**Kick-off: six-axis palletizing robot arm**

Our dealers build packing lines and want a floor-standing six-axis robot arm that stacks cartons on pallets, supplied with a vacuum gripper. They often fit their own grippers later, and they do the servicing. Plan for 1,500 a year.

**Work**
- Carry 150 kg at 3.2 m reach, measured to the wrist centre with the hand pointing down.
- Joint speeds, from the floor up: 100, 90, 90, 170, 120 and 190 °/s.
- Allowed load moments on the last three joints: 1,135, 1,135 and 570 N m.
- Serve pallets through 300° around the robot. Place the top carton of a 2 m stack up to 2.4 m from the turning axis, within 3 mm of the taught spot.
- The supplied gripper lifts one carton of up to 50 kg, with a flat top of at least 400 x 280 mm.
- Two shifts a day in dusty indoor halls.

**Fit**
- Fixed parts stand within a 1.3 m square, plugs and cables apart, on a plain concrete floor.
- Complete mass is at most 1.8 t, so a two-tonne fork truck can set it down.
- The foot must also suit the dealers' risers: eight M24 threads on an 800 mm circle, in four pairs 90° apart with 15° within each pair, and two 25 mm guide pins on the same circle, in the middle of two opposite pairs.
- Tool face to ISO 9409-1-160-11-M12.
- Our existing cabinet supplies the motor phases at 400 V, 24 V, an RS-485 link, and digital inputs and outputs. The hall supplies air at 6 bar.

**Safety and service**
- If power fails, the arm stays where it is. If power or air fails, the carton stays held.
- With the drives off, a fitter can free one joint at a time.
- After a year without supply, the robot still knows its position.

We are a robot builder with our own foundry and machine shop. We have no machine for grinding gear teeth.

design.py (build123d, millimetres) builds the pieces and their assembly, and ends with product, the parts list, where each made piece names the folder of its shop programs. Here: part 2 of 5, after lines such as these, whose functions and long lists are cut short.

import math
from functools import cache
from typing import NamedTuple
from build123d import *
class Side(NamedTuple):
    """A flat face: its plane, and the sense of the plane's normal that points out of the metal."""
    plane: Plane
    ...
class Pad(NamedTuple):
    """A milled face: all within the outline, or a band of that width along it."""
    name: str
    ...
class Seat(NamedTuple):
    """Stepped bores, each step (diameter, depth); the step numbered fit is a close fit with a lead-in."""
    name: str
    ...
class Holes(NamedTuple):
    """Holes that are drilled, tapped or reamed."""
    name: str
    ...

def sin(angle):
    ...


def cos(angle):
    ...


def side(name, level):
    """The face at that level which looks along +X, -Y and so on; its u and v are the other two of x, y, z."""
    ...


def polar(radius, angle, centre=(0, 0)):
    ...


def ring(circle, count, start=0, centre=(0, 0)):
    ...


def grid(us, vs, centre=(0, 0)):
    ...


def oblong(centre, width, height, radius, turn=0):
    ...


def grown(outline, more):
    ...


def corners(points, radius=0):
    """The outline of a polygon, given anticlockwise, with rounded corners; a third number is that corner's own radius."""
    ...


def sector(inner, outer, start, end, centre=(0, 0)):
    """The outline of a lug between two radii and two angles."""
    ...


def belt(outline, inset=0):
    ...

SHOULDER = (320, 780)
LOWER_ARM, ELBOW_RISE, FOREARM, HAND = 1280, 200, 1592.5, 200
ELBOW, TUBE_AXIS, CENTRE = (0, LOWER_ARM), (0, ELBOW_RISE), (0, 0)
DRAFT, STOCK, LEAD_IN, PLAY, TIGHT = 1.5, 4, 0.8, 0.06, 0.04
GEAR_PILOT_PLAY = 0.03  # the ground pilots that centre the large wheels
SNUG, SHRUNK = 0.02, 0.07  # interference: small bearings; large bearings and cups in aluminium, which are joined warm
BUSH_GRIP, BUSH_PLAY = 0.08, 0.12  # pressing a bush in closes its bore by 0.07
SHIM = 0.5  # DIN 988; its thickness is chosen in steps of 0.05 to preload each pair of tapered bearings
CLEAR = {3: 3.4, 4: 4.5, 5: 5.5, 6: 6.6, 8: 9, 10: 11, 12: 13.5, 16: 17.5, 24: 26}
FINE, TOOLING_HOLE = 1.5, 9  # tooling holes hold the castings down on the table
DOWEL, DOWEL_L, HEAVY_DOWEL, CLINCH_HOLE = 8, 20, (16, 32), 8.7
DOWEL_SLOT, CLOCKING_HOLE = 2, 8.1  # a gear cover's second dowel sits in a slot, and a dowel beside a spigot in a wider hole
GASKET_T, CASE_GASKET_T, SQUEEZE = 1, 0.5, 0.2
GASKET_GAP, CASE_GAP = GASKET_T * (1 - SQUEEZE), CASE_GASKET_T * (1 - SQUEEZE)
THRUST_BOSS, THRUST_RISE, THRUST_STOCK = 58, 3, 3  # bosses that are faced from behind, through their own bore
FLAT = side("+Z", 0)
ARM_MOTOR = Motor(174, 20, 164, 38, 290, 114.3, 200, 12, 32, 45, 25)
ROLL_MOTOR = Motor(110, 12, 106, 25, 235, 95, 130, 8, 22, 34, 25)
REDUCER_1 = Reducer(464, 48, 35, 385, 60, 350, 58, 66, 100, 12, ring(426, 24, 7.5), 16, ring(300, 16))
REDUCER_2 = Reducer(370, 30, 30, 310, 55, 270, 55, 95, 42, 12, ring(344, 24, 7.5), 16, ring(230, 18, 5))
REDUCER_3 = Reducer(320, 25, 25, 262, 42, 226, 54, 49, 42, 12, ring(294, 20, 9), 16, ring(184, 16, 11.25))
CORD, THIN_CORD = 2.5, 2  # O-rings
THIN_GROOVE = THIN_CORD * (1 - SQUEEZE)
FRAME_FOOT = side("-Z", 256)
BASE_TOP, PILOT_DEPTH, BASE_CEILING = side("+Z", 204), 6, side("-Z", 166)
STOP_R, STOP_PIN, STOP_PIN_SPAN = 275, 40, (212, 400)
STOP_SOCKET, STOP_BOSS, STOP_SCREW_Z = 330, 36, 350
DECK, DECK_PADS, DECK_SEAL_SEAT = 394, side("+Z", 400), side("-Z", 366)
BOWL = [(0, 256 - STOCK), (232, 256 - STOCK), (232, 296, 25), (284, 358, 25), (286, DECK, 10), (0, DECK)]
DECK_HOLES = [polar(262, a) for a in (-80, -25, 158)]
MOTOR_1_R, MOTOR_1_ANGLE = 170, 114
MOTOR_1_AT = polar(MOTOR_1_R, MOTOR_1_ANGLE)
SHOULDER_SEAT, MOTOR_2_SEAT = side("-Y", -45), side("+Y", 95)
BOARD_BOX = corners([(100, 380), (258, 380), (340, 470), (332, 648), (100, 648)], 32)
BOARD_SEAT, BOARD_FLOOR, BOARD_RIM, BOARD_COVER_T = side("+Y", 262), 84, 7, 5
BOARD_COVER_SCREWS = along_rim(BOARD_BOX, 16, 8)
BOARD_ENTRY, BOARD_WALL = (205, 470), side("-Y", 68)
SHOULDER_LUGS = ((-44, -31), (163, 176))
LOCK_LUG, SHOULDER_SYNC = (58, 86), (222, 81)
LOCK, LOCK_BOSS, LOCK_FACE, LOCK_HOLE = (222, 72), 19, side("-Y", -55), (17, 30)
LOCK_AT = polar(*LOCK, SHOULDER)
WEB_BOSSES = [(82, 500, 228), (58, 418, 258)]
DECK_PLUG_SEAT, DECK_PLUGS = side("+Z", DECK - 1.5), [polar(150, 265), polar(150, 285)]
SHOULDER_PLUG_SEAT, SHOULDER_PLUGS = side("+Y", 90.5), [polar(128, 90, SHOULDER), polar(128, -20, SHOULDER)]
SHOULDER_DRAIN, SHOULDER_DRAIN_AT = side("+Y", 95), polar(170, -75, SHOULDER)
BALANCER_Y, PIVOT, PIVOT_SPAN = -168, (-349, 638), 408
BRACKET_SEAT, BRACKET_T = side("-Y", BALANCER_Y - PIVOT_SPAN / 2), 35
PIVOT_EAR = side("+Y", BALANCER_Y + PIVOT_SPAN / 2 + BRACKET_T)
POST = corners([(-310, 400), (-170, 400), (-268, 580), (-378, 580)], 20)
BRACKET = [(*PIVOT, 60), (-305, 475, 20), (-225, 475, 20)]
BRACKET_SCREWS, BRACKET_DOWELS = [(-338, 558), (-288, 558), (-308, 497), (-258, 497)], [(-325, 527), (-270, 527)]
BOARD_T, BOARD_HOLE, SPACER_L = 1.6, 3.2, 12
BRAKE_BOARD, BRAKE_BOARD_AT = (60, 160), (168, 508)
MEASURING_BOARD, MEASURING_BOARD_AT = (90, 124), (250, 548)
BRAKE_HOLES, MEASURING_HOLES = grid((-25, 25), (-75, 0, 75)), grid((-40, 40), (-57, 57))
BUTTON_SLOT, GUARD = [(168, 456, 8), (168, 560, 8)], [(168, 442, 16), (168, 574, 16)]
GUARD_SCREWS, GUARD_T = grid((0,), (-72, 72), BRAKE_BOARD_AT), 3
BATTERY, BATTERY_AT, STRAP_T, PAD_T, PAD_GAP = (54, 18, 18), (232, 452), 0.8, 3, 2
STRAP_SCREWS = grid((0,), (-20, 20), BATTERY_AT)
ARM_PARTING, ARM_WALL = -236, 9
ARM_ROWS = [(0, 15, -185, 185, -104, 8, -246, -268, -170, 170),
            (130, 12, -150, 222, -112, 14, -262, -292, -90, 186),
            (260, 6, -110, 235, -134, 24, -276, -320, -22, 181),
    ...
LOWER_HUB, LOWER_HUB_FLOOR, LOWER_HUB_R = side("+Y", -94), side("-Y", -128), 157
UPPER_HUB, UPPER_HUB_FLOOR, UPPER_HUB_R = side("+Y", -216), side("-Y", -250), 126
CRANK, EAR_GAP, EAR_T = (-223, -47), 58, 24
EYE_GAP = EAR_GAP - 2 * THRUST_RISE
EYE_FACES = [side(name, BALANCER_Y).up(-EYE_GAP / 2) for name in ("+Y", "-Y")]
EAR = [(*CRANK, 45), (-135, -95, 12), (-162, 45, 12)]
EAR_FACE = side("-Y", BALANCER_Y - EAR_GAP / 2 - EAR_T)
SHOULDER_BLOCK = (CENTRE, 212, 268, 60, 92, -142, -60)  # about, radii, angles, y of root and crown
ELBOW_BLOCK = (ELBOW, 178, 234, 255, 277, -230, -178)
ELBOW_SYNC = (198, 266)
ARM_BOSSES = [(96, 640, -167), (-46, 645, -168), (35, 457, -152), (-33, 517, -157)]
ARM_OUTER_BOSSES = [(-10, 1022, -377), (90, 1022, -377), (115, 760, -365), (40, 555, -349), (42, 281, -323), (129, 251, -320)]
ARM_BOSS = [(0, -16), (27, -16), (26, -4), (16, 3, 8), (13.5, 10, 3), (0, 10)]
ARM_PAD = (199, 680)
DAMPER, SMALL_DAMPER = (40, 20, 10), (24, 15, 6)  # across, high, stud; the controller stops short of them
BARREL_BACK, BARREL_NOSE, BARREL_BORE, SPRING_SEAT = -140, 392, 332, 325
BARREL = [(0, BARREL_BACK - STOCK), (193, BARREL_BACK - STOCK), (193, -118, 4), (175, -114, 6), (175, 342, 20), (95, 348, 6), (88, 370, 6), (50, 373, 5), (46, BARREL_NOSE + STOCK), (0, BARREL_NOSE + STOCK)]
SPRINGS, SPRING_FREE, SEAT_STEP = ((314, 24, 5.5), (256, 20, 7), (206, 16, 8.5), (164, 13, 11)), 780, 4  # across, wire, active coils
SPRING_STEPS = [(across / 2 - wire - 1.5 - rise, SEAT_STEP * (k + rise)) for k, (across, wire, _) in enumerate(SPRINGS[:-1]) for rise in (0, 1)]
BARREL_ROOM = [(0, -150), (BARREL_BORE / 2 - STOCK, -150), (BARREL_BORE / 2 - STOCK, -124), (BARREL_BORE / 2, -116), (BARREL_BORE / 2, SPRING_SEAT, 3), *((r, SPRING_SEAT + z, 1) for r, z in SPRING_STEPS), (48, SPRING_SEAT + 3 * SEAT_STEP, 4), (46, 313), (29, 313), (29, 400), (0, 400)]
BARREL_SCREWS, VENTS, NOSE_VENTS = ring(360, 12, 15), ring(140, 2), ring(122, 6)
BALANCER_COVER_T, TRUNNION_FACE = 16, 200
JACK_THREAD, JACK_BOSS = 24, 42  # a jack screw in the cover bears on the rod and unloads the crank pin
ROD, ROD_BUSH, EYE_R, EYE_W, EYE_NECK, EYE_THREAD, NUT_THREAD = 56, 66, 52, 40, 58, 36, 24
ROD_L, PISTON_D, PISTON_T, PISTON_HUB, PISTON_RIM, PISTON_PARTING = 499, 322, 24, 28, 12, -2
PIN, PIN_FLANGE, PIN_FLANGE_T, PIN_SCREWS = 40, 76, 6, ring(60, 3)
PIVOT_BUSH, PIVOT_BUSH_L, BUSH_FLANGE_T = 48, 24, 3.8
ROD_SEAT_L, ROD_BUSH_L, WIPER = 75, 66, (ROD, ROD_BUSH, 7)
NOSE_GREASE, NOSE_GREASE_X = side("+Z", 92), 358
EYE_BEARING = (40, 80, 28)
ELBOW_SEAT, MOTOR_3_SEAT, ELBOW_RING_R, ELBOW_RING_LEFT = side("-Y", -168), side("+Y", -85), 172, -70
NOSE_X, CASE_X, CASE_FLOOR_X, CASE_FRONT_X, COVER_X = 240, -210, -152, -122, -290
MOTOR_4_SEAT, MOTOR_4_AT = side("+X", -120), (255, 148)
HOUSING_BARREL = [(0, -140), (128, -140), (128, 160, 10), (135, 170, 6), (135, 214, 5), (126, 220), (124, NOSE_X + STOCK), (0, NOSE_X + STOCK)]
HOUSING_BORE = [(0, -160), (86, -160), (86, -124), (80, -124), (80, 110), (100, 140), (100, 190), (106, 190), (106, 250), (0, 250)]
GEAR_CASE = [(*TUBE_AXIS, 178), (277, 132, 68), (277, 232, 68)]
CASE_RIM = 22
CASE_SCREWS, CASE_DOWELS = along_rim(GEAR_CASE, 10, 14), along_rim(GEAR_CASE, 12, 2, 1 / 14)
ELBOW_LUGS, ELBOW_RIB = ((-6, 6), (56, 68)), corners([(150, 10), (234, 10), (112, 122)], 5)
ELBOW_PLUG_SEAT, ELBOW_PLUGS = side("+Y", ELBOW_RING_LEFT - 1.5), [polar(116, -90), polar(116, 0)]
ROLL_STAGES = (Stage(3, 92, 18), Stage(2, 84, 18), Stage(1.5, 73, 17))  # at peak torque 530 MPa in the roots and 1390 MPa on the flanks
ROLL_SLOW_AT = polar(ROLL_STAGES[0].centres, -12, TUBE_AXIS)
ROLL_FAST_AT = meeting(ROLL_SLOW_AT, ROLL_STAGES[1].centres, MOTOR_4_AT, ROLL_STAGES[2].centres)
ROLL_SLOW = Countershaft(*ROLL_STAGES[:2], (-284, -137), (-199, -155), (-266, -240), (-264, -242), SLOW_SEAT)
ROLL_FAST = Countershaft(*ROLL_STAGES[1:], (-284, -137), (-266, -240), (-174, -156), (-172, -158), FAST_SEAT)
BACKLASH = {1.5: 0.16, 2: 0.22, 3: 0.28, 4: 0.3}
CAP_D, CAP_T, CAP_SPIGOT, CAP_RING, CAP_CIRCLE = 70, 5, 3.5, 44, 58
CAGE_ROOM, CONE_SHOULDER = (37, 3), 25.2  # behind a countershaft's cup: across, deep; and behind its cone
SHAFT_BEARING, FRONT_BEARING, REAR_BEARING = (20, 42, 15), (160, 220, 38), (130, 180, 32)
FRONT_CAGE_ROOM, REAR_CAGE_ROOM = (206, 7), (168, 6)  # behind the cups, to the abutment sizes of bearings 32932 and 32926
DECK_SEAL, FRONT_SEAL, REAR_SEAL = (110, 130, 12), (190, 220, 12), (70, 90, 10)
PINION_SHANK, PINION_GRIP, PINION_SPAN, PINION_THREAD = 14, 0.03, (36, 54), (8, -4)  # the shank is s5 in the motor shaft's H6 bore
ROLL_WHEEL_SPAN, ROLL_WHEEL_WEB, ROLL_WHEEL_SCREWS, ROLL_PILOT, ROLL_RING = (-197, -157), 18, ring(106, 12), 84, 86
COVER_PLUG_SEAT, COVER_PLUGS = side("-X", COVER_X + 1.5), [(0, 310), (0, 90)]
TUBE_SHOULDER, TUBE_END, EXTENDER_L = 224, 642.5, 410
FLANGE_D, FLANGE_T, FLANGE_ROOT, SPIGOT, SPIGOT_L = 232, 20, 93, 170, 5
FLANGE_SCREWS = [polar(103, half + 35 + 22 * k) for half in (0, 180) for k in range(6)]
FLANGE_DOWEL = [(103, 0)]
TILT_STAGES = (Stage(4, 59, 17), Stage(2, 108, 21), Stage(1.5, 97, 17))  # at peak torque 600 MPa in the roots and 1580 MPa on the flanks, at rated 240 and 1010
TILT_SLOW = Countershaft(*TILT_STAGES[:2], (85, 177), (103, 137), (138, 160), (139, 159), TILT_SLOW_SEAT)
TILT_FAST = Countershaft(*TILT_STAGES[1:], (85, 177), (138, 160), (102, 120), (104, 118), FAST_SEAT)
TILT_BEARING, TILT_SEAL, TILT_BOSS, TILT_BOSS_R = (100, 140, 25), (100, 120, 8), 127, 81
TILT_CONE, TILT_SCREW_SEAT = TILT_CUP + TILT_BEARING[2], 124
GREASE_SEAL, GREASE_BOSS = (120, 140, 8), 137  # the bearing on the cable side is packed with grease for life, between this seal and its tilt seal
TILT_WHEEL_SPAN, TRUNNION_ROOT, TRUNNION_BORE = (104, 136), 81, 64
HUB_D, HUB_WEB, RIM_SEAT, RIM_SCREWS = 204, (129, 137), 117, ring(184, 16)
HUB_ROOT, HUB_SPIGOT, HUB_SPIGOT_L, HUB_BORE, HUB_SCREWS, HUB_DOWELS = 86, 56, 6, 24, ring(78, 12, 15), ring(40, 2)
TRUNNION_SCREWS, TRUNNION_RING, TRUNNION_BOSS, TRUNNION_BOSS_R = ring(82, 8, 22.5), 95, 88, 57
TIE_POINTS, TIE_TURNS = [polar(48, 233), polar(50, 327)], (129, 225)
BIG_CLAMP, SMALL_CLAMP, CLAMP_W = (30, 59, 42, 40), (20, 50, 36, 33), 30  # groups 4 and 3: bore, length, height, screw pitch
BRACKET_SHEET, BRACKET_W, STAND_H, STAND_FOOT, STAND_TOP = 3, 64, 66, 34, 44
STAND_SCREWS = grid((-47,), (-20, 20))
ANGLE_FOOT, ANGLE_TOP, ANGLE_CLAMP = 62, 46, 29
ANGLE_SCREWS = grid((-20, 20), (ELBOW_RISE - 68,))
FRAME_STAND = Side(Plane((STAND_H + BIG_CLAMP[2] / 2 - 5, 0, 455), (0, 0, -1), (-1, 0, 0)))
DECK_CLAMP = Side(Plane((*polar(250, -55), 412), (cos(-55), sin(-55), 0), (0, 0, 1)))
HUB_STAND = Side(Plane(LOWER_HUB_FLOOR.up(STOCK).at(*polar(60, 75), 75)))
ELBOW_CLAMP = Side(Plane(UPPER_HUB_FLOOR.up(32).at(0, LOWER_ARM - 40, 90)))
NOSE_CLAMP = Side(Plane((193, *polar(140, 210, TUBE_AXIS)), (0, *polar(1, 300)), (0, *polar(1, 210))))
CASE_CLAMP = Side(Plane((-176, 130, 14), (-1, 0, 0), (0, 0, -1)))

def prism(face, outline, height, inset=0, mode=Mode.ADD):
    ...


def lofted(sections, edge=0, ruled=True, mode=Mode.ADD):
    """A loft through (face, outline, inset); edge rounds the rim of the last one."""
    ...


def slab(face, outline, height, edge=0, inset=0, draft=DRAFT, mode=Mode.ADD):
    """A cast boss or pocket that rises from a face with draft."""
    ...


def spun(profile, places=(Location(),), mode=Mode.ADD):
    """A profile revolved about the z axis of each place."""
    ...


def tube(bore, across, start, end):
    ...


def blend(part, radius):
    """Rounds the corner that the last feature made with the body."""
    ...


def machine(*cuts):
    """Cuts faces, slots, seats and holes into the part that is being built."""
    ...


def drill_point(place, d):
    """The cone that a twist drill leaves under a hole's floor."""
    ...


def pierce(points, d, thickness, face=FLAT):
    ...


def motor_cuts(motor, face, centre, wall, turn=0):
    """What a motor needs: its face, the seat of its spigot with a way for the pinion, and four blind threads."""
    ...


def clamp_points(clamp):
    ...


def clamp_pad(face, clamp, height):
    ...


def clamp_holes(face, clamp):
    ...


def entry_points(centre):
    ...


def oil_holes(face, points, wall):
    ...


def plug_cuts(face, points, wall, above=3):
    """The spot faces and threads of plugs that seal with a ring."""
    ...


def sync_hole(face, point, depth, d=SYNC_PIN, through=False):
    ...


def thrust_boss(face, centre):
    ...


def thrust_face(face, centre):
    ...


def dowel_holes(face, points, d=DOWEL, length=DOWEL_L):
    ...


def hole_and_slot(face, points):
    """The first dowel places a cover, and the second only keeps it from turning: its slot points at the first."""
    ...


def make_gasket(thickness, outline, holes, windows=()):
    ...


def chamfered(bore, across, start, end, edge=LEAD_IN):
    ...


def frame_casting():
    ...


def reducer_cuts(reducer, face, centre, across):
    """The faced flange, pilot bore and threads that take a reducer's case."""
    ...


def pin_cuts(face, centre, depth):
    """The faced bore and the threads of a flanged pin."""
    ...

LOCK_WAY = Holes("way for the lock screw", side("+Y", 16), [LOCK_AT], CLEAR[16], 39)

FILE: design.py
FRAME_CUTS = [*reducer_cuts(REDUCER_1, FRAME_FOOT, CENTRE, 470),
              Seat("stop pin seat", side("-Z", STOP_SOCKET), [(STOP_R, 0)], [(STOP_PIN, STOP_PIN_SPAN[1] - STOP_SOCKET)], None, 10),
              *motor_cuts(ARM_MOTOR, DECK_PADS, MOTOR_1_AT, 20, MOTOR_1_ANGLE),
              Seat("seal seat", DECK_SEAL_SEAT, [CENTRE], [(DECK_SEAL[1], DECK_SEAL[2] + 2), (114, 35)]),
              *reducer_cuts(REDUCER_2, SHOULDER_SEAT, SHOULDER, 378),
              Pad("bracket face", BRACKET_SEAT, POST),
              *motor_cuts(ARM_MOTOR, MOTOR_2_SEAT, SHOULDER, 32),
              Pad("board box rim", BOARD_SEAT, BOARD_BOX, 34),
              *pin_cuts(PIVOT_EAR, PIVOT, BRACKET_T + THRUST_STOCK + 1),
              thrust_face(PIVOT_EAR.flipped().up(BRACKET_T), PIVOT),
              Holes("tooling holes", side("+Z", DECK), DECK_HOLES, TOOLING_HOLE, 75, through=True),
              Holes("tooling holes", side("-Y", -92), [polar(232, sum(lug) / 2, SHOULDER) for lug in SHOULDER_LUGS], TOOLING_HOLE, 104, through=True),
              LOCK_WAY,
              Holes("service lock", LOCK_FACE, [LOCK_AT], 16, 32, "tap", True),
              Holes("stop pin screw", side("+X", STOP_R + STOP_BOSS), [(0, STOP_SCREW_Z)], 8, STOP_BOSS - STOP_PIN / 2 + 1, "tap", True),
              Holes("bracket screws", BRACKET_SEAT, BRACKET_SCREWS, 16, 28, "tap", True),
              dowel_holes(BRACKET_SEAT, BRACKET_DOWELS, *HEAVY_DOWEL),
              Holes("cover screws", BOARD_SEAT, BOARD_COVER_SCREWS, 6, 12, "tap"),
              Holes("gland screws", BOARD_WALL, entry_points(BOARD_ENTRY), 6, 16, "tap", True),
              Holes("stand screws", FRAME_STAND, STAND_SCREWS, 6, 11, "tap"),
              clamp_holes(DECK_CLAMP, BIG_CLAMP),
              *[Holes("equipment boss", side("+Y", y), [(x, z)], 8, 12, "tap") for x, z, y in WEB_BOSSES],
              Holes("equipment", side("+Y", BOWL[1][0]), [(0, 276)], 12, 18, "tap"),
              sync_hole(side("+Y", 14), polar(*SHOULDER_SYNC, SHOULDER), 54, through=True),
              *plug_cuts(DECK_PLUG_SEAT, DECK_PLUGS, 13),
              *plug_cuts(SHOULDER_PLUG_SEAT, SHOULDER_PLUGS, 28),
              oil_holes(SHOULDER_DRAIN, [SHOULDER_DRAIN_AT], 35)]


def make_frame():
    with BuildPart() as frame:
        add(frame_casting())
        machine(*FRAME_CUTS)
        drill_point(LOCK_WAY.side.up(-LOCK_WAY.depth).at(*LOCK_AT), LOCK_WAY.d)
    return frame.part


STOP_PIN_PROFILE = chamfered(0, STOP_PIN - 0.1, *STOP_PIN_SPAN, 2)


def make_stop_pin():
    with BuildPart() as pin:
        spun(STOP_PIN_PROFILE)
    return pin.part


@cache
def balancer_bracket_casting():
    with BuildPart() as bracket:
        slab(FLAT.up(-STOCK), BRACKET, BRACKET_T + STOCK + 3, 7, inset=-2)
    return bracket.part


BRACKET_CUTS = [Pad("joint face", FLAT.flipped(), grown(BRACKET, 7)),
                dowel_holes(FLAT.flipped(), BRACKET_DOWELS, *HEAVY_DOWEL),
                *pin_cuts(FLAT.up(BRACKET_T), PIVOT, BRACKET_T + 1),
                Seat("counterbores", FLAT.up(BRACKET_T), BRACKET_SCREWS, [(26, 10)], None),
                Holes("screws", FLAT.up(BRACKET_T - 10), BRACKET_SCREWS, CLEAR[16], BRACKET_T - 10, through=True)]


def make_balancer_bracket():
    with BuildPart() as bracket:
        add(balancer_bracket_casting())
        machine(*BRACKET_CUTS)
    return bracket.part


# ---- Board cover and boards; the cover's z points into the frame
SPACERS = [(u + at[0], v + at[1]) for at, holes in ((BRAKE_BOARD_AT, BRAKE_HOLES), (MEASURING_BOARD_AT, MEASURING_HOLES)) for u, v in holes]
BOARD_COVER_CUTS = [Holes("spacers", FLAT.up(BOARD_COVER_T), SPACERS + STRAP_SCREWS, 3, BOARD_COVER_T, "tap", True),
                    Holes("guard screws", FLAT.up(BOARD_COVER_T), GUARD_SCREWS, 4, BOARD_COVER_T, "tap", True)]


def make_board_cover():
    with BuildPart() as cover:
        prism(FLAT, BOARD_BOX, BOARD_COVER_T, BOARD_RIM)
        prism(FLAT, BUTTON_SLOT, BOARD_COVER_T, mode=Mode.SUBTRACT)
        pierce(BOARD_COVER_SCREWS, CLEAR[6], BOARD_COVER_T)
        machine(*BOARD_COVER_CUTS)
    return cover.part


BOARD_GASKET = (GASKET_T, grown(BOARD_BOX, -BOARD_RIM), [(BOARD_COVER_SCREWS, CLEAR[6])], [grown(BOARD_BOX, -BOARD_RIM - 18)])
GUARD_GASKET = (GASKET_T, GUARD, [(GUARD_SCREWS, CLEAR[4])])


def make_board_gasket():
    return make_gasket(*BOARD_GASKET)


def make_guard_gasket():
    return make_gasket(*GUARD_GASKET)


def make_button_guard():
    with BuildPart() as guard:
        prism(FLAT, GUARD, GUARD_T)
        pierce(GUARD_SCREWS, CLEAR[4], GUARD_T)
    return guard.part


def make_brake_board():
    with BuildPart() as board:
        prism(FLAT, oblong(CENTRE, *BRAKE_BOARD, 0), BOARD_T)
        pierce(BRAKE_HOLES, BOARD_HOLE, BOARD_T)
    return board.part


def make_measuring_board():
    with BuildPart() as board:
        prism(FLAT, oblong(CENTRE, *MEASURING_BOARD, 0), BOARD_T)
        pierce(MEASURING_HOLES, BOARD_HOLE, BOARD_T)
    return board.part


def folded(path, thickness, width):
    """A strip bent along a path of (x, z), which is its middle plane; the inside radius is one thickness."""
    with BuildSketch(Plane.XZ, mode=Mode.PRIVATE) as section:
        with BuildLine():
            FilletPolyline(*path, radius=1.5 * thickness)
        trace(line_width=thickness)
    extrude(section.sketch, amount=width / 2, both=True)


STRAP_W = 20
STRAP_PATH = [(way * x, z + STRAP_T / 2) for way in (-1, 1) for x, z in ((26, 0), (BATTERY[1] / 2 + 1, 0), (BATTERY[1] / 2 + 1, BATTERY[2] + PAD_GAP))[::-way]]
STAND_PATH = [(-27 - STAND_FOOT, BRACKET_SHEET / 2), (-27, BRACKET_SHEET / 2), (-27, STAND_H - BRACKET_SHEET / 2), (STAND_TOP - 27, STAND_H - BRACKET_SHEET / 2)]
ANGLE_PATH = [(-ANGLE_FOOT, BRACKET_SHEET / 2), (-BRACKET_SHEET / 2, BRACKET_SHEET / 2), (-BRACKET_SHEET / 2, ANGLE_TOP)]
ANGLE_HOLES = [(v - ELBOW_RISE + SMALL_CLAMP[2] / 2, u) for u, v in ANGLE_SCREWS]
STAND_CUTS = [Holes("clinch nuts", FLAT.up(STAND_H), clamp_points(BIG_CLAMP), CLINCH_HOLE, BRACKET_SHEET, through=True)]
ANGLE_CUTS = [Holes("clinch nuts", side("+X", 0), [(v, ANGLE_CLAMP) for _, v in clamp_points(SMALL_CLAMP)], CLINCH_HOLE, BRACKET_SHEET, through=True)]


def make_battery_strap():
    with BuildPart() as strap:
        folded(STRAP_PATH, STRAP_T, STRAP_W)
        pierce([(v - BATTERY_AT[1], 0) for _, v in STRAP_SCREWS], CLEAR[3], STRAP_T)
    return strap.part


@cache
def make_clamp_stand():
    with BuildPart() as stand:
        folded(STAND_PATH, BRACKET_SHEET, BRACKET_W)
        pierce(STAND_SCREWS, CLEAR[6], BRACKET_SHEET)
        machine(*STAND_CUTS)
    return stand.part


def make_clamp_angle():
    with BuildPart() as angle:
        folded(ANGLE_PATH, BRACKET_SHEET, BRACKET_W)
        pierce(ANGLE_HOLES, CLEAR[6], BRACKET_SHEET)
        machine(*ANGLE_CUTS)
    return angle.part


# ---- Lower arm
def arm_plane(z, lean):
    return Side(Plane((0, 0, z), (cos(lean), 0, -sin(lean)), (sin(lean), 0, cos(lean))))


def arm_section(z, lean, rear, front, inner, edge, bevel, outer, flat_rear, flat_front):
    near, far = ((y - ARM_PARTING) * sin(DRAFT) for y in (inner, bevel))
    return arm_plane(z, lean), corners([(flat_rear, outer, 14), (flat_front, outer, 14), (front + far, bevel, 20), (front, ARM_PARTING), (front - near, inner, edge),
                                        (rear + near, inner, edge), (rear, ARM_PARTING), (rear - far, bevel, 20)])


def arm_room(wall):
    """Sections of the hollow that joins the two hubs."""
    rows = [list(row) for row in ARM_ROWS[1:-1]]
    rows[0][4], rows[-1] = -124, (1185, -2, -145, 160, -246, 8, -310, -344, -100, 131)
    return [(arm_plane(z, lean), corners([(flat_rear + wall / 2, outer + wall * 1.2), (flat_front - wall / 2, outer + wall * 1.2), (front - wall - 2, bevel + wall / 2), (front - wall - 2, inner - wall),
                                          (rear + wall + 2, inner - wall), (rear + wall + 2, bevel + wall / 2)], 20))
            for z, lean, rear, front, inner, _, bevel, outer, flat_rear, flat_front in rows]


def damper_seats(block):
    """The two flanks of a stop block, each with its origin where the damper stands."""
    about, inner, outer, start, end, root, crown = block
    seats = []
    for angle, way in ((start, -1), (end, 1)):
        (x, z), (a, b), rise = polar((inner + outer) / 2 - 2, angle, about), polar(1, angle + 90 * way), crown - root - DAMPER[0] / 2 + 2
        back = rise * sin(DRAFT) / cos(DRAFT)
        seats.append(Side(Plane((x - a * back, root + rise, z - b * back), z_dir=(a * cos(DRAFT), sin(DRAFT), b * cos(DRAFT)))))
    return seats


@cache
def lower_arm_casting():
    with BuildPart() as arm:
        lofted([arm_section(*row) for row in ARM_ROWS], ruled=False)
        for row, way in ((ARM_ROWS[0], 1), (ARM_ROWS[-1], -1)):
            face, outline = arm_section(*row)
            half = [(0, row[7], 0), *outline[1:5], (0, row[4], 0)]
            revolve(face.plane * Face(belt(half)), Axis((0, 0, row[0]), (0, way, 0)), 180)
        slab(LOWER_HUB.up(-26), [(*CENTRE, 152)], 26 + STOCK)
        slab(UPPER_HUB.up(-14), [(*ELBOW, 128)], 14 + STOCK)
        slab(side("+Y", BALANCER_Y + EAR_GAP / 2), EAR, EAR_T, 5)
        slab(side("-Y", BALANCER_Y - EAR_GAP / 2), EAR, EAR_T + 3, 4)
        prism(side("+Y", BALANCER_Y - EAR_GAP / 2), [(*CRANK, EYE_R + 4)], EAR_GAP, mode=Mode.SUBTRACT)
        for face in EYE_FACES:
            thrust_boss(face, CRANK)
        for about, inner, outer, start, end, root, crown in (SHOULDER_BLOCK, ELBOW_BLOCK):
            slab(side("+Y", root), sector(inner, outer, start, end, about), crown - root, 2)
        for name, bosses in (("+Y", ARM_BOSSES), ("-Y", ARM_OUTER_BOSSES)):
            spun(ARM_BOSS, [side(name, y).at(x, z) for x, z, y in bosses])
        for name in ("+Y", "-Y"):
            slab(side(name, ARM_PARTING), oblong(ARM_PAD, 20, 64, 7), 24, 4)
        for floor, centre, radius in ((LOWER_HUB_FLOOR, CENTRE, LOWER_HUB_R), (UPPER_HUB_FLOOR, ELBOW, UPPER_HUB_R)):
            spun([(0, STOCK), (radius - 3, STOCK, 10), (radius + 3, 220), (0, 220)], [floor.at(*centre, -90)], Mode.SUBTRACT)
        lofted(arm_room(ARM_WALL), ruled=False, mode=Mode.SUBTRACT)
        clamp_pad(ELBOW_CLAMP, BIG_CLAMP, 30)
    return arm.part


UPPER_HUB_SCREWS = [(u, v + LOWER_ARM) for u, v in REDUCER_3.out_points]
LOWER_ARM_CUTS = [Seat("shoulder seat", LOWER_HUB, [CENTRE], [(308, 0), (REDUCER_2.carrier, PILOT_DEPTH)], 1),
                  Seat("elbow seat", UPPER_HUB, [ELBOW], [(260, 0), (REDUCER_3.carrier, PILOT_DEPTH)], 1),
                  Seat("shoulder screw seats", LOWER_HUB_FLOOR, REDUCER_2.out_points, [(28, 0)], None),
                  Seat("elbow screw seats", UPPER_HUB_FLOOR, UPPER_HUB_SCREWS, [(28, 0)], None),
                  *pin_cuts(EAR_FACE, CRANK, 2 * EAR_T + EAR_GAP + 1),
                  *[thrust_face(face, CRANK) for face in EYE_FACES],
                  sync_hole(side("+Y", SHOULDER_BLOCK[-1]), polar(*SHOULDER_SYNC), 16),
                  Holes("service lock", side("+Y", SHOULDER_BLOCK[-1]), [polar(*LOCK)], *LOCK_HOLE),
                  sync_hole(side("+Y", ELBOW_BLOCK[-1]), polar(*ELBOW_SYNC, ELBOW), 16),
                  Holes("shoulder screws", LOWER_HUB_FLOOR, REDUCER_2.out_points, CLEAR[16], 28, through=True),
                  Holes("elbow screws", UPPER_HUB_FLOOR, UPPER_HUB_SCREWS, CLEAR[16], 28, through=True),
                  Holes("stand screws", HUB_STAND, STAND_SCREWS, 6, 11, "tap"),
                  clamp_holes(ELBOW_CLAMP, BIG_CLAMP),
                  *[Holes("damper", seat, [CENTRE], DAMPER[2], 14, "tap") for block in (SHOULDER_BLOCK, ELBOW_BLOCK) for seat in damper_seats(block)],
                  *[Holes("equipment boss", side("+Y", y + 10), [(x, z)], 8, 12, "tap") for x, z, y in ARM_BOSSES],
                  *[Holes("equipment boss", side("-Y", y - 10), [(x, z)], 8, 12, "tap") for x, z, y in ARM_OUTER_BOSSES]]


def make_lower_arm():
    with BuildPart() as arm:
        add(lower_arm_casting())
        machine(*LOWER_ARM_CUTS)
    return arm.part


# ---- Balancer
ALONG_X = side("+X", 0).at(turn=-90)


@cache
def balancer_housing_casting():
    with BuildPart() as housing:
        spun(BARREL, [ALONG_X])
        for name, way in (("+Y", 1), ("-Y", -1)):
            slab(side(name, 150 * way), [(0, 0, 56)], TRUNNION_FACE + STOCK - 150, draft=14)
            blend(housing, 10)
            slab(side(name, 0), corners([(50, 168), (130, 168), (105, 204), (75, 204)], 10), 9, 3)
        spun(BARREL_ROOM, [ALONG_X], Mode.SUBTRACT)
    return housing.part


BALANCER_HOUSING_CUTS = [Seat("cover seat", side("-X", BARREL_BACK), [CENTRE], [(392, 0), (BARREL_BORE + 1, 26)], 1),
                         Seat("bush seat", side("+X", BARREL_NOSE), [CENTRE], [(100, 0), (ROD_BUSH, ROD_SEAT_L), (ROD + 4, 80)], 1),
                         *[Seat("pivot bore", side(name, TRUNNION_FACE * way), [CENTRE], [(92, 0), (PIVOT_BUSH, PIVOT_BUSH_L + 2)], 1) for name, way in (("+Y", 1), ("-Y", -1))],
                         Holes("tooling holes", side("+X", 373), NOSE_VENTS, TOOLING_HOLE, 36, through=True),
                         Holes("grease way", NOSE_GREASE, [(NOSE_GREASE_X, 0)], 6.75, 60, through=True),
                         Holes("grease plug", NOSE_GREASE, [(NOSE_GREASE_X, 0)], 8, 12, "tap"),
                         Holes("lifting eye", side("+Y", 9), [(90, 188)], 14, 18, through=True),
                         Holes("cover screws", side("-X", BARREL_BACK), BARREL_SCREWS, 10, 17, "tap")]


def make_balancer_housing():
    with BuildPart() as housing:
        add(balancer_housing_casting())
        machine(*BALANCER_HOUSING_CUTS)
    return housing.part


@cache
def balancer_cover_casting():
    top = BALANCER_COVER_T + 2
    with BuildPart() as cover:
        spun([(0, 20), (50, 20, 6), (58, 7, 6), (165, 7, 2), (168, -STOCK), (193, -STOCK), (192, top, 5), (92, top, 8), (84, 32, 6), (42, 32, 4), (38, JACK_BOSS, 3), (0, JACK_BOSS)])
    return cover.part


BALANCER_COVER_CUTS = [Seat("joint face", FLAT.flipped(), [CENTRE], [(398, 0)], None),
                       Seat("screw seats", FLAT.up(BALANCER_COVER_T), BARREL_SCREWS, [(18, 0)], None),
                       Holes("tooling holes", FLAT.up(32), VENTS, TOOLING_HOLE, 26, through=True),
                       Holes("jack thread", FLAT.up(JACK_BOSS), [CENTRE], JACK_THREAD, JACK_BOSS - 20, "tap", True, FINE),
                       Holes("screws", FLAT.up(BALANCER_COVER_T), BARREL_SCREWS, CLEAR[10], BALANCER_COVER_T, through=True)]


def make_balancer_cover():
    with BuildPart() as cover:
        add(balancer_cover_casting())
        machine(*BALANCER_COVER_CUTS)
    return cover.part


def flanged(bore, across, length, flange, flange_t):
    """The profile of a pin or bush that hangs from a flange on z = 0, with a lead-in at its tip."""
    r, inside = across / 2, [(bore / 2 + LEAD_IN, flange_t), (bore / 2, flange_t - LEAD_IN)] if bore else [(0, flange_t)]
    return [(bore / 2, -length), (r - LEAD_IN, -length), (r, 2 * LEAD_IN - length), (r, 0), (flange / 2, 0), (flange / 2, flange_t - 0.5), (flange / 2 - 0.5, flange_t), *inside]


def grease_grooved(profile, z, width=4, depth=1):
    """A flanged or chamfered profile with a groove round its seat."""
    r = profile[2][0]
    return [*profile[:3], (r, z - width / 2), (r - depth, z - width / 2), (r - depth, z + width / 2), (r, z + width / 2), *profile[3:]]


PIVOT_PIN_L = BRACKET_T + 4 + PIVOT_BUSH_L
PIN_GROOVE, BUSH_GROOVE = PIVOT_BUSH_L / 2 - PIVOT_PIN_L, NOSE_GREASE_X - BARREL_NOSE + ROD_SEAT_L
PIVOT_PIN_PROFILE = grease_grooved(flanged(0, PIN - PLAY / 2, PIVOT_PIN_L, PIN_FLANGE, PIN_FLANGE_T), PIN_GROOVE)
CRANK_PIN_PROFILE = flanged(0, PIN - PLAY / 2, 2 * EAR_T + EAR_GAP, PIN_FLANGE, PIN_FLANGE_T)
PIN_CUTS = [Holes("screws", FLAT.up(PIN_FLANGE_T), PIN_SCREWS, CLEAR[6], PIN_FLANGE_T, through=True)]
GREASE_CUTS = [Holes("grease way", FLAT.up(PIN_FLANGE_T), [CENTRE], 6.75, PIN_FLANGE_T - PIN_GROOVE + 3),
               Holes("grease plug", FLAT.up(PIN_FLANGE_T), [CENTRE], 8, 10, "tap"),
               Holes("cross hole", side("+X", PIN / 2), [(0, PIN_GROOVE)], 4, PIN, through=True)]
PIVOT_BUSH_PROFILE = flanged(PIN + BUSH_PLAY, PIVOT_BUSH + BUSH_GRIP, PIVOT_BUSH_L, 64, BUSH_FLANGE_T)
ROD_BUSH_PROFILE = grease_grooved(chamfered(ROD + BUSH_PLAY, ROD_BUSH + BUSH_GRIP, 0, ROD_BUSH_L), BUSH_GROOVE, 6)
ROD_BUSH_CUTS = [Holes("grease holes", side(name, 0).up(ROD_BUSH / 2), [(0, BUSH_GROOVE)], 4, (ROD_BUSH - ROD) / 2, through=True) for name in ("+X", "+Y", "-X", "-Y")]
EYE_SPACER_PROFILE = chamfered(PIN + 0.2, 50, 0, (EYE_GAP - EYE_BEARING[2]) / 2 - 0.3, 0.5)
ROD_TAIL, EYE_SHANK = PISTON_T + 30, 44
ROD_PROFILE = [(0, -ROD_TAIL), (NUT_THREAD / 2 - 2, -ROD_TAIL), (NUT_THREAD / 2, 2 - ROD_TAIL), (NUT_THREAD / 2, 0), ((ROD - PLAY) / 2 - 1, 0), ((ROD - PLAY) / 2, 2), ((ROD - PLAY) / 2, ROD_L - 2),
               ((ROD - PLAY) / 2 - 1, ROD_L), (0, ROD_L)]
ROD_CUTS = [Holes("eye thread", FLAT.up(ROD_L), [CENTRE], EYE_THREAD, EYE_SHANK + 4, "tap", fine=2)]
PISTON_CUTS = [Seat("rod seat", FLAT.up(PISTON_HUB), [CENTRE], [(ROD + 8, 0), (NUT_THREAD + 0.2, PISTON_T + STOCK + 1)], 1),
               Seat("nut seat", side("-Z", PISTON_HUB - PISTON_T), [CENTRE], [(ROD, 0)], None, 8),
               Holes("tooling holes", FLAT.up(PISTON_HUB + 3), ring(96, 4), TOOLING_HOLE, PISTON_HUB + 6, through=True)]


@cache
def make_pivot_pin():
    with BuildPart() as pin:
        spun(PIVOT_PIN_PROFILE)
        machine(*PIN_CUTS, *GREASE_CUTS)
    return pin.part


def make_crank_pin():
    with BuildPart() as pin:
        spun(CRANK_PIN_PROFILE)
        machine(*PIN_CUTS)
    return pin.part


@cache
def make_pivot_bush():
    with BuildPart() as bush:
        spun(PIVOT_BUSH_PROFILE)
    return bush.part


def make_rod_bush():
    with BuildPart() as bush:
        spun(ROD_BUSH_PROFILE)
        machine(*ROD_BUSH_CUTS)
    return bush.part


@cache
def make_eye_spacer():
    with BuildPart() as spacer:
        spun(EYE_SPACER_PROFILE)
    return spacer.part


def make_piston_rod():
    with BuildPart() as rod:
        spun(ROD_PROFILE)
        machine(*ROD_CUTS)
    return rod.part


@cache
def piston_casting():
    rim, spigot = PISTON_D / 2, SPRINGS[-1][0] / 2 - SPRINGS[-1][1] - 2.5
    with BuildPart() as piston:
        spun([(0, -3), (58, -3, 6), (66, -PISTON_RIM, 3), (rim, -PISTON_RIM), (rim + 0.5, PISTON_PARTING), (rim, 0), *((r, z, 1) for r, z in SPRING_STEPS),
              (spigot, 3 * SEAT_STEP, 2), (spigot - 3, PISTON_HUB + 3, 4), (0, PISTON_HUB + 3)])
    return piston.part

def make_piston():
    with BuildPart() as piston:
        add(piston_casting())
        machine(*PISTON_CUTS)
    return piston.part


EYE_SHANK_PROFILE = [(0, EYE_NECK), (EYE_THREAD / 2 - 1.5, EYE_NECK), (EYE_THREAD / 2 - 1.5, EYE_NECK + 5), (EYE_THREAD / 2, EYE_NECK + 5), (EYE_THREAD / 2, EYE_NECK + EYE_SHANK - 1.5),
                     (EYE_THREAD / 2 - 1.5, EYE_NECK + EYE_SHANK), (0, EYE_NECK + EYE_SHANK)]
EYE_CUTS = [Seat("bearing seat", side("+Y", EYE_W / 2), [CENTRE], [(EYE_BEARING[1] - SNUG, (EYE_W + EYE_BEARING[2]) / 2), (EYE_BEARING[1] - 6, EYE_W + 1)])]


@cache
def rod_eye_casting():
    with BuildPart() as eye:
        spun([(34, 0), (35, -EYE_W / 2), (EYE_R - 1, -EYE_W / 2, 3), (EYE_R, 0), (EYE_R - 1, EYE_W / 2, 3), (35, EYE_W / 2)], [side("+Y", 0).at(turn=-90)])
        spun([(0, 42), (16, 42), (26, 54), (26, EYE_NECK + 2), (21, EYE_NECK + 2.5), (21, EYE_NECK + EYE_SHANK + 2), (0, EYE_NECK + EYE_SHANK + STOCK)])
    return eye.part


def make_rod_eye():
    with BuildPart() as eye:
        add(rod_eye_casting())
        split(bisect_by=Plane.XY.offset(EYE_NECK), keep=Keep.BOTTOM)
        spun(EYE_SHANK_PROFILE)
        machine(*EYE_CUTS)
    return eye.part


def make_spring(spring):
    across, wire, _ = spring
    with BuildPart() as coil:
        spun(tube(across - 2 * wire, across, 0, SPRING_FITTED))
    return coil.part


def make_outer_spring():
    return make_spring(SPRINGS[0])


def make_second_spring():
    return make_spring(SPRINGS[1])


def make_third_spring():
    return make_spring(SPRINGS[2])


def make_inner_spring():
    return make_spring(SPRINGS[3])


# ---- Arm housing
@cache
def arm_housing_casting():
    barrel, ring_face, joint = side("+X", 0).at(*TUBE_AXIS, -90), side("-Y", ELBOW_RING_LEFT), side("+X", CASE_X - STOCK)
    with BuildPart() as housing:
        slab(joint, GEAR_CASE, CASE_FRONT_X - CASE_X + STOCK, 24)
        spun(HOUSING_BARREL, [barrel])
        blend(housing, 12)
        slab(ring_face, [(0, 0, ELBOW_RING_R + 2)], 98 + STOCK)
        slab(ring_face.up(4), [(0, 20, 140), (132, 100, 30), (120, 205, 30), (-95, 205, 30)], 68, 12)
        for start, end in ELBOW_LUGS:
            slab(ring_face.up(10), sector(160, 232, start, end), 84, 3)
            slab(ring_face.up(12), sector(178, 230, start + 0.6, end - 0.6), 126, 3)
        slab(ring_face.up(62), ELBOW_RIB, 26, 3)
        slab(ring_face.up(54), sector(160, 214, ELBOW_SYNC[1] - 5, ELBOW_SYNC[1] + 5), 40, 3)  # lug of the calibration seat
        slab(side("-Y", -122), oblong((190, 205), 40, 50, 6), 19, 3)
        for name in ("+Y", "-Y"):
            slab(side(name, 0), oblong((-10, 322), 250, 52, 10), 48, 6)  # rail for equipment
            slab(side(name, 0), oblong((215, 336), 34, 44, 8), 12, 3)  # lug of the calibration seat of axis 4
        slab(side("+Y", 95), oblong((105, 200), 104, 130, 12), 42, 5)
        prism(MOTOR_4_SEAT.up(-28), oblong(MOTOR_4_AT, ROLL_MOTOR.flange + 2, ROLL_MOTOR.flange + 2, 12), 28 + STOCK)
        clamp_pad(NOSE_CLAMP, BIG_CLAMP, 18)
        clamp_pad(CASE_CLAMP, SMALL_CLAMP, 38)
        prism(MOTOR_3_SEAT.up(STOCK), oblong(CENTRE, 210, 210, 30), 230, mode=Mode.SUBTRACT)
        slab(joint, GEAR_CASE, CASE_FLOOR_X - CASE_X + STOCK + 14, 10, inset=CASE_RIM, mode=Mode.SUBTRACT)
        for centre, radius in ((TUBE_AXIS, 108), (ROLL_SLOW_AT, 32), (ROLL_FAST_AT, 32), *[(p, 11) for p in ring(ROLL_MOTOR.circle, 4, 45, MOTOR_4_AT)]):
            slab(side("-X", CASE_FLOOR_X + 16), [(*centre, radius)], 16 if radius > 20 else 13, draft=8)
        spun(HOUSING_BORE, [barrel], Mode.SUBTRACT)
        with BuildPart(mode=Mode.SUBTRACT):  # oil room between the bearings
            spun([(0, -108), (114, -108, 12), (114, 150, 12), (0, 150)], [barrel])
            split(bisect_by=Plane.XY.offset(117))
            prism(side("-Y", -102), [(0, 0, 145)], 20, mode=Mode.SUBTRACT)
        spun([(0, 10), (128, 10), (126, -52, 6), (0, -52)], [ELBOW_SEAT.at()], Mode.SUBTRACT)
    return housing.part


def cup_steps(bearing, depth, cage_room):
    """The steps of a large cup's seat: its fit, and behind it the room for the cage."""
    return [(bearing[1] - SHRUNK, depth), (cage_room[0], depth + cage_room[1])]


def shaft_seats(face, points, grip=TIGHT):
    """Blind seats for the countershafts' fixed cups, relieved for the cage and for a puller."""
    return Seat("countershaft seats", face, points, [(SHAFT_BEARING[1] - grip, SHAFT_BEARING[2]), (CAGE_ROOM[0], SHAFT_BEARING[2] + CAGE_ROOM[1])])


def cap_cuts(inside, outside, points, across):
    """Bores through a cover, in which the countershafts' cups slide, and outside them the face, O-ring groove and threads for a cap."""
    bore, wall = SHAFT_BEARING[1] + PLAY / 2, (outside.plane.origin - inside.plane.origin).length
    return [Seat("countershaft bores", inside, points, [(bore, wall)]),
            Seat("bearing cap seats", outside, points, [(across, 0), (CAP_RING + 2 * THIN_CORD, THIN_GROOVE), (bore, CAP_SPIGOT)], 2),
            Holes("bearing cap screws", outside, [p for centre in points for p in ring(CAP_CIRCLE, 4, 45, centre)], 5, 12.5, "tap")]


ARM_HOUSING_CUTS = [Pad("gear case rim", side("-X", CASE_X), GEAR_CASE, CASE_RIM + 2),
                    Seat("rear bearing seat", side("-X", CASE_FLOOR_X), [TUBE_AXIS], cup_steps(REAR_BEARING, REAR_BEARING[2] + SHIM, REAR_CAGE_ROOM)),
                    shaft_seats(side("-X", CASE_FLOOR_X), [ROLL_SLOW_AT, ROLL_FAST_AT], SNUG),
                    Seat("front bearing seat", side("+X", NOSE_X), [TUBE_AXIS], [(254, 0), *cup_steps(FRONT_BEARING, NOSE_X - TUBE_SHOULDER + FRONT_BEARING[2], FRONT_CAGE_ROOM)], 1),
                    *motor_cuts(ROLL_MOTOR, MOTOR_4_SEAT, MOTOR_4_AT, 20),
                    *reducer_cuts(REDUCER_3, ELBOW_SEAT, CENTRE, 348),
                    *motor_cuts(ARM_MOTOR, MOTOR_3_SEAT, CENTRE, 31),
                    sync_hole(side("+X", 232), (0, 346), 20),
                    sync_hole(side("-Y", ELBOW_RING_LEFT - 94), polar(*ELBOW_SYNC), 40, through=True),
                    Holes("equipment pad", side("+Z", 264.5), grid((80, 132), (123,)), 8, 12, "tap"),
                    Holes("equipment pad", side("+Y", 137), grid((80, 132), (160,)), 8, 12, "tap"),
                    Holes("cover screws", side("-X", CASE_X), CASE_SCREWS, 8, 18, "tap"),
                    dowel_holes(side("-X", CASE_X), CASE_DOWELS),
                    Holes("equipment", side("+Z", 347.5), grid((-95, 90), (-28, 28)), 12, 18, "tap"),
                    *[Holes("side of the rail", side(name, 0).up(48), grid((-70, 65), (331,)), 8, 12, "tap") for name in ("+Y", "-Y")],
                    clamp_holes(NOSE_CLAMP, BIG_CLAMP),
                    clamp_holes(CASE_CLAMP, SMALL_CLAMP),
                    *plug_cuts(ELBOW_PLUG_SEAT, ELBOW_PLUGS, 45)]


def make_arm_housing():
    with BuildPart() as housing:
        add(arm_housing_casting())
        machine(*ARM_HOUSING_CUTS)
    return housing.part


COVER_BOSS, ROLL_CAP_SEAT = side("+X", ROLL_SLOW.ends[0] + SHAFT_BEARING[2] - 1), side("-X", ROLL_SLOW.ends[0] - SHIM - CAP_SPIGOT)


@cache
def gear_cover_casting():
    joint, depth = side("-X", CASE_X + STOCK), CASE_X + STOCK - COVER_X
    with BuildPart() as cover:
        lofted([(joint, GEAR_CASE, 0), (joint.up(depth), GEAR_CASE, 6)], 34)
        lofted([(joint, GEAR_CASE, CASE_RIM - 1), (joint.up(depth - 8), GEAR_CASE, CASE_RIM + 1)], 20, mode=Mode.SUBTRACT)
        for centre in (ROLL_SLOW_AT, ROLL_FAST_AT):
            slab(COVER_BOSS.up(-14), [(*centre, CAP_D / 2 + 3)], 14, draft=5)
        slab(side("+X", COVER_X + 6), [(*TUBE_AXIS, 58), (0, 140, 36)], 14, 3, draft=8)
        for centre in COVER_PLUGS:
            slab(side("+X", COVER_X + 6), [(*centre, 13)], 8, draft=8)
    return cover.part


GEAR_COVER_CUTS = [Pad("joint face", side("+X", CASE_X - CASE_GAP), grown(GEAR_CASE, 4), CASE_RIM + 6),
                   *cap_cuts(COVER_BOSS, ROLL_CAP_SEAT, [ROLL_SLOW_AT, ROLL_FAST_AT], CAP_D + 2),
                   *hole_and_slot(side("+X", CASE_X - CASE_GAP), CASE_DOWELS),
                   Seat("seal seat", side("-X", COVER_X), [TUBE_AXIS], [(REAR_SEAL[1], REAR_SEAL[2] + 2), (REAR_SEAL[0] + 6, 21)]),
                   Seat("counterbores", side("-X", CASE_X - 45), CASE_SCREWS, [(18, 0)], None, 36),
                   Holes("screws", side("-X", CASE_X - 45), CASE_SCREWS, CLEAR[8], 45, through=True),
                   Holes("angle screws", side("-X", COVER_X), ANGLE_SCREWS, 6, 12, "tap"),
                   *plug_cuts(COVER_PLUG_SEAT, COVER_PLUGS, 12.5)]
GEAR_GASKET = (CASE_GASKET_T, GEAR_CASE, [(CASE_SCREWS, CLEAR[8]), (CASE_DOWELS, DOWEL + 0.5)], [grown(GEAR_CASE, 1 - CASE_RIM)])


def make_gear_gasket():
    return make_gasket(*GEAR_GASKET)


def make_gear_cover():
    with BuildPart() as cover:
        add(gear_cover_casting())
        machine(*GEAR_COVER_CUTS)
    return cover.part


CAP_PROFILE = flanged(0, SHAFT_BEARING[1] - PLAY, CAP_SPIGOT, CAP_D, CAP_T)
CAP_CUTS = [Seat("cage room", side("-Z", -CAP_SPIGOT), [CENTRE], [CAGE_ROOM], None), Holes("screws", FLAT.up(CAP_T), ring(CAP_CIRCLE, 4, 45), CLEAR[5], CAP_T, through=True)]


def make_bearing_cap():
    with BuildPart() as cap:
        spun(CAP_PROFILE)
        machine(*CAP_CUTS)
    return cap.part


# ---- Gears; z is the place along the shaft in its gear case
def tip(module, count):
    return module * (count / 2 + 1)


def cut_teeth(module, count, span):
    """Involute teeth of 20 degrees in a blank; the first tooth stands on +x."""
    pitch = module * count / 2
    base, root, outer = pitch * cos(20), pitch - 1.25 * module, pitch + 1.1 * module
    involute = lambda r: math.degrees(math.sqrt((r / base) ** 2 - 1) - math.acos(base / r))
    half = lambda r: math.degrees((math.pi * module - BACKLASH[module]) / (4 * pitch)) + involute(pitch) - involute(max(r, base))
    start = max(base, root)
    radii = [start + (outer - start) * f for f in (0, 0.12, 0.35, 0.65, 1)]
    flanks = [[polar(r, half(r)) for r in radii], [polar(r, 360 / count - half(r)) for r in radii]]
    floor = [polar(root / cos(180 / count - half(root)), angle) for angle in (half(root), 360 / count - half(root))]
    with BuildSketch(Plane.XY.offset(span[0]), mode=Mode.PRIVATE) as gap:
        with BuildLine():
            Spline(*flanks[0])
            Spline(*flanks[1])
            if root < base:
                FilletPolyline(flanks[0][0], *floor, flanks[1][0], radius=0.45 * module)
            else:
                Line(flanks[0][0], flanks[1][0])
            Polyline(flanks[0][-1], polar(outer + module, 180 / count), flanks[1][-1])
        make_face()
    extrude([Rot(0, 0, 360 * k / count) * gap.sketch.face() for k in range(count)], amount=span[1] - span[0], dir=(0, 0, 1), mode=Mode.SUBTRACT)


def shaft_profile(shaft):
    (start, end), journal, width = shaft.ends, (SHAFT_BEARING[0] + SNUG) / 2, SHAFT_BEARING[2]
    first, second = sorted([(*shaft.pinion, tip(shaft.drives.module, shaft.drives.pinion)), (*shaft.hub, (shaft.seat.d + shaft.seat.grip) / 2)])
    steps = [(start + LEAD_IN, start + width, journal), (start + width, first[0], min(first[2], CONE_SHOULDER / 2)), first, (first[1], second[0], shaft.seat.d / 2 + 2.5), second,
             (second[1], end - width, min(second[2], CONE_SHOULDER / 2)), (end - width, end - LEAD_IN, journal)]
    return [(0, start), (journal - LEAD_IN, start), *dict.fromkeys((r, z) for a, b, r in steps for z in (a, b)), (journal - LEAD_IN, end), (0, end)]


def key_outline(seat, middle=0):
    width, _, length = seat.key
    return [(0, middle + way * (length - width) / 2, width / 2) for way in (-1, 1)]


def make_countershaft(shaft):
    with BuildPart() as pinion:
        spun(shaft_profile(shaft))
        cut_teeth(shaft.drives.module, shaft.drives.pinion, shaft.pinion)
        prism(side("+X", shaft.seat.d / 2 - shaft.seat.key_depth), key_outline(shaft.seat, sum(shaft.hub) / 2), shaft.seat.key[1], mode=Mode.SUBTRACT)
    return pinion.part


def wheel_profile(shaft):
    bore, hub, outer = shaft.seat.d / 2, shaft.seat.d / 2 + 9, tip(shaft.driven.module, shaft.driven.wheel)
    (a, b), (c, d) = shaft.hub, shaft.rim
    return [(bore, a + LEAD_IN), (bore + LEAD_IN, a), (hub, a), (hub + c - a, c), (outer, c), (outer, d), (hub + b - d, d), (hub, b), (bore + LEAD_IN, b), (bore, b - LEAD_IN)]


def keyway_reach(shaft):
    return shaft.seat.d / 2 + shaft.seat.key[1] - shaft.seat.key_depth + 0.3


def make_counter_wheel(shaft):
    reach = keyway_reach(shaft)
    with BuildPart() as wheel:
        spun(wheel_profile(shaft))
        prism(FLAT.up(shaft.hub[0]), oblong((reach / 2, 0), reach, shaft.seat.key[0], 0), shaft.hub[1] - shaft.hub[0], mode=Mode.SUBTRACT)
        cut_teeth(shaft.driven.module, shaft.driven.wheel, shaft.rim)
    return wheel.part


def make_roll_slow_shaft():
    return make_countershaft(ROLL_SLOW)


def make_roll_fast_shaft():
    return make_countershaft(ROLL_FAST)


def make_tilt_slow_shaft():
    return make_countershaft(TILT_SLOW)


def make_tilt_fast_shaft():
    return make_countershaft(TILT_FAST)


def make_roll_slow_wheel():
    return make_counter_wheel(ROLL_SLOW)


def make_roll_fast_wheel():
    return make_counter_wheel(ROLL_FAST)


def make_tilt_slow_wheel():
    return make_counter_wheel(TILT_SLOW)


def make_tilt_fast_wheel():
    return make_counter_wheel(TILT_FAST)


PINION_TIP, ROLL_TIP, TILT_TIP = tip(ROLL_STAGES[2].module, ROLL_STAGES[2].pinion), tip(*ROLL_STAGES[0][:2]), tip(*TILT_STAGES[0][:2])
PINION_PROFILE = [(CLEAR[5] / 2, 10), (PINION_SHANK / 2 - 0.6, 10), ((PINION_SHANK + PINION_GRIP) / 2, 12), ((PINION_SHANK + PINION_GRIP) / 2, ROLL_MOTOR.shaft_l), (10, ROLL_MOTOR.shaft_l),
                  (10, PINION_SPAN[0]), (PINION_TIP, PINION_SPAN[0]), (PINION_TIP, PINION_SPAN[1]), (CLEAR[5] / 2, PINION_SPAN[1])]  # goes out of liquid nitrogen into a shaft end at 120 C, and a screw in the shaft's own thread keeps it
ROLL_WEB_X = CASE_FLOOR_X - ROLL_WHEEL_WEB
ROLL_WHEEL_PROFILE = [(REAR_SEAL[0] / 2, ROLL_WEB_X + LEAD_IN), (REAR_SEAL[0] / 2 + LEAD_IN, ROLL_WEB_X), (116, ROLL_WEB_X), (122, ROLL_WHEEL_SPAN[0]), (ROLL_TIP, ROLL_WHEEL_SPAN[0]), (ROLL_TIP, ROLL_WHEEL_SPAN[1]),
                      (77, ROLL_WHEEL_SPAN[1]), (72, CASE_FLOOR_X), ((ROLL_PILOT - GEAR_PILOT_PLAY) / 2, CASE_FLOOR_X), ((ROLL_PILOT - GEAR_PILOT_PLAY) / 2, CASE_FLOOR_X + 5), (ROLL_PILOT / 2 - 1, CASE_FLOOR_X + 6),
                      (33, CASE_FLOOR_X + 6), (31, CASE_FLOOR_X + 4), (31, CASE_FLOOR_X), (REAR_SEAL[0] / 2, CASE_FLOOR_X)]
ROLL_WHEEL_CUTS = [Holes("screws", side("-Z", ROLL_WEB_X), ROLL_WHEEL_SCREWS, CLEAR[10], ROLL_WHEEL_WEB, through=True)]
SLEEVE_PROFILE = chamfered(62, REAR_SEAL[0] + TIGHT, COVER_X + 1, CASE_FLOOR_X)
TRUNNION = TILT_BEARING[0] + SNUG
HUB_TIP, HUB_SPIGOT_R, HUB_RIM_R, COLLAR_R = HUB_ROOT - HUB_SPIGOT_L, (HUB_SPIGOT - GEAR_PILOT_PLAY) / 2, (HUB_D - GEAR_PILOT_PLAY) / 2, GREASE_SEAL[0] / 2
HUB_JOURNAL, TRUNNION_JOURNAL = ([(TRUNNION_RING / 2, root), (TRUNNION_RING / 2, root + THIN_GROOVE), (TRUNNION / 2 - 0.5, root + THIN_GROOVE), (TRUNNION / 2, root + THIN_GROOVE + 1)]
                                 for root in (HUB_ROOT, TRUNNION_ROOT))
TILT_HUB_PROFILE = [(HUB_BORE / 2, HUB_TIP), (HUB_SPIGOT_R - LEAD_IN, HUB_TIP), (HUB_SPIGOT_R, HUB_TIP + LEAD_IN), (HUB_SPIGOT_R, HUB_ROOT), *HUB_JOURNAL, (TRUNNION / 2, TILT_CONE), (COLLAR_R, TILT_CONE),
                    (COLLAR_R, HUB_WEB[0]), (HUB_D / 2 - 1, HUB_WEB[0]), (HUB_RIM_R, HUB_WEB[0] + 1), (HUB_RIM_R, HUB_WEB[1] - 1), (HUB_D / 2 - 1, HUB_WEB[1]), (HUB_BORE / 2, HUB_WEB[1])]
TILT_WHEEL_PROFILE = [(100, TILT_WHEEL_SPAN[0]), *((TILT_TIP, z) for z in TILT_WHEEL_SPAN), (HUB_D / 2 + LEAD_IN, TILT_WHEEL_SPAN[1]), (HUB_D / 2, TILT_WHEEL_SPAN[1] - LEAD_IN),
                      (HUB_D / 2, HUB_WEB[0]), (TILT_BOSS_R + 3, HUB_WEB[0]), (TILT_BOSS_R + 3, RIM_SEAT), (100, RIM_SEAT)]
TRUNNION_PROFILE = [(TRUNNION_BORE / 2, TRUNNION_ROOT), *TRUNNION_JOURNAL, (TRUNNION / 2, TILT_CONE + SHIM), (COLLAR_R, TILT_CONE + SHIM), (COLLAR_R, GREASE_BOSS - 3), (COLLAR_R - 1.5, GREASE_BOSS),
                    (TRUNNION_BORE / 2 + LEAD_IN, GREASE_BOSS), (TRUNNION_BORE / 2, GREASE_BOSS - 3)]
TRUNNION_CUTS = [Seat("counterbores", FLAT.up(TILT_SCREW_SEAT), TRUNNION_SCREWS, [(14, 0)], None, 14),
                 Holes("screws", FLAT.up(TILT_SCREW_SEAT), TRUNNION_SCREWS, CLEAR[8], TILT_SCREW_SEAT - TRUNNION_ROOT, through=True),
                 Holes("tie mount", FLAT.up(GREASE_BOSS), TIE_POINTS, 4, 5, "tap")]
TILT_HUB_CUTS = [Seat("counterbores", FLAT.up(TILT_SCREW_SEAT), HUB_SCREWS, [(19, 0)], None, 14),
                 Holes("screws", FLAT.up(TILT_SCREW_SEAT), HUB_SCREWS, CLEAR[12], TILT_SCREW_SEAT - HUB_ROOT, through=True),
                 dowel_holes(side("-Z", HUB_TIP), HUB_DOWELS),
                 Holes("wheel screws", FLAT.up(HUB_WEB[1]), RIM_SCREWS, 8, HUB_WEB[1] - HUB_WEB[0], "tap", True)]
TILT_WHEEL_CUTS = [Holes("screws", FLAT.up(HUB_WEB[0]), RIM_SCREWS, CLEAR[8], HUB_WEB[0] - RIM_SEAT, through=True)]


@cache
def make_motor_pinion():
    with BuildPart() as pinion:
        spun(PINION_PROFILE)
        cut_teeth(ROLL_STAGES[2].module, ROLL_STAGES[2].pinion, PINION_SPAN)
    return pinion.part


def make_roll_wheel():
    with BuildPart() as wheel:
        spun(ROLL_WHEEL_PROFILE)
        machine(*ROLL_WHEEL_CUTS)
        cut_teeth(*ROLL_STAGES[0][:2], ROLL_WHEEL_SPAN)
    return wheel.part


def make_cable_sleeve():
    with BuildPart() as sleeve:
        spun(SLEEVE_PROFILE)
    return sleeve.part


def make_tilt_hub():
    with BuildPart() as hub:
        spun(TILT_HUB_PROFILE)
        machine(*TILT_HUB_CUTS)
    return hub.part


def make_tilt_wheel():
    with BuildPart() as wheel:
        spun(TILT_WHEEL_PROFILE)
        machine(*TILT_WHEEL_CUTS)
        cut_teeth(*TILT_STAGES[0][:2], TILT_WHEEL_SPAN)
    return wheel.part


def make_hollow_trunnion():
    with BuildPart() as trunnion:
        spun(TRUNNION_PROFILE)
        machine(*TRUNNION_CUTS)
    return trunnion.part


# ---- Arm tube and extender
def spigot_end(end):
    """The turned front of a flange, from its rim in to the tip of its spigot."""
    r = (SPIGOT - PLAY) / 2
    return [(FLANGE_D / 2, end - 1), (FLANGE_D / 2 - 1, end), (r, end), (r, end + SPIGOT_L - LEAD_IN), (r - LEAD_IN, end + SPIGOT_L)]


def cast_flange(end, neck):
    back = end - FLANGE_T - 2
    return [(neck, back - 2, 5), (FLANGE_D / 2 + 3, back), (FLANGE_D / 2 + 3, end + 3), (SPIGOT / 2 + 4, end + 4), (SPIGOT / 2 + 3, end + SPIGOT_L + 3)]


def flange_cuts(end):
    back = side("-X", end - FLANGE_T)
    return [Holes("screws", back.flipped().up(FLANGE_T), FLANGE_SCREWS, CLEAR[12], FLANGE_T, through=True), dowel_holes(side("+X", end), FLANGE_DOWEL, CLOCKING_HOLE)]
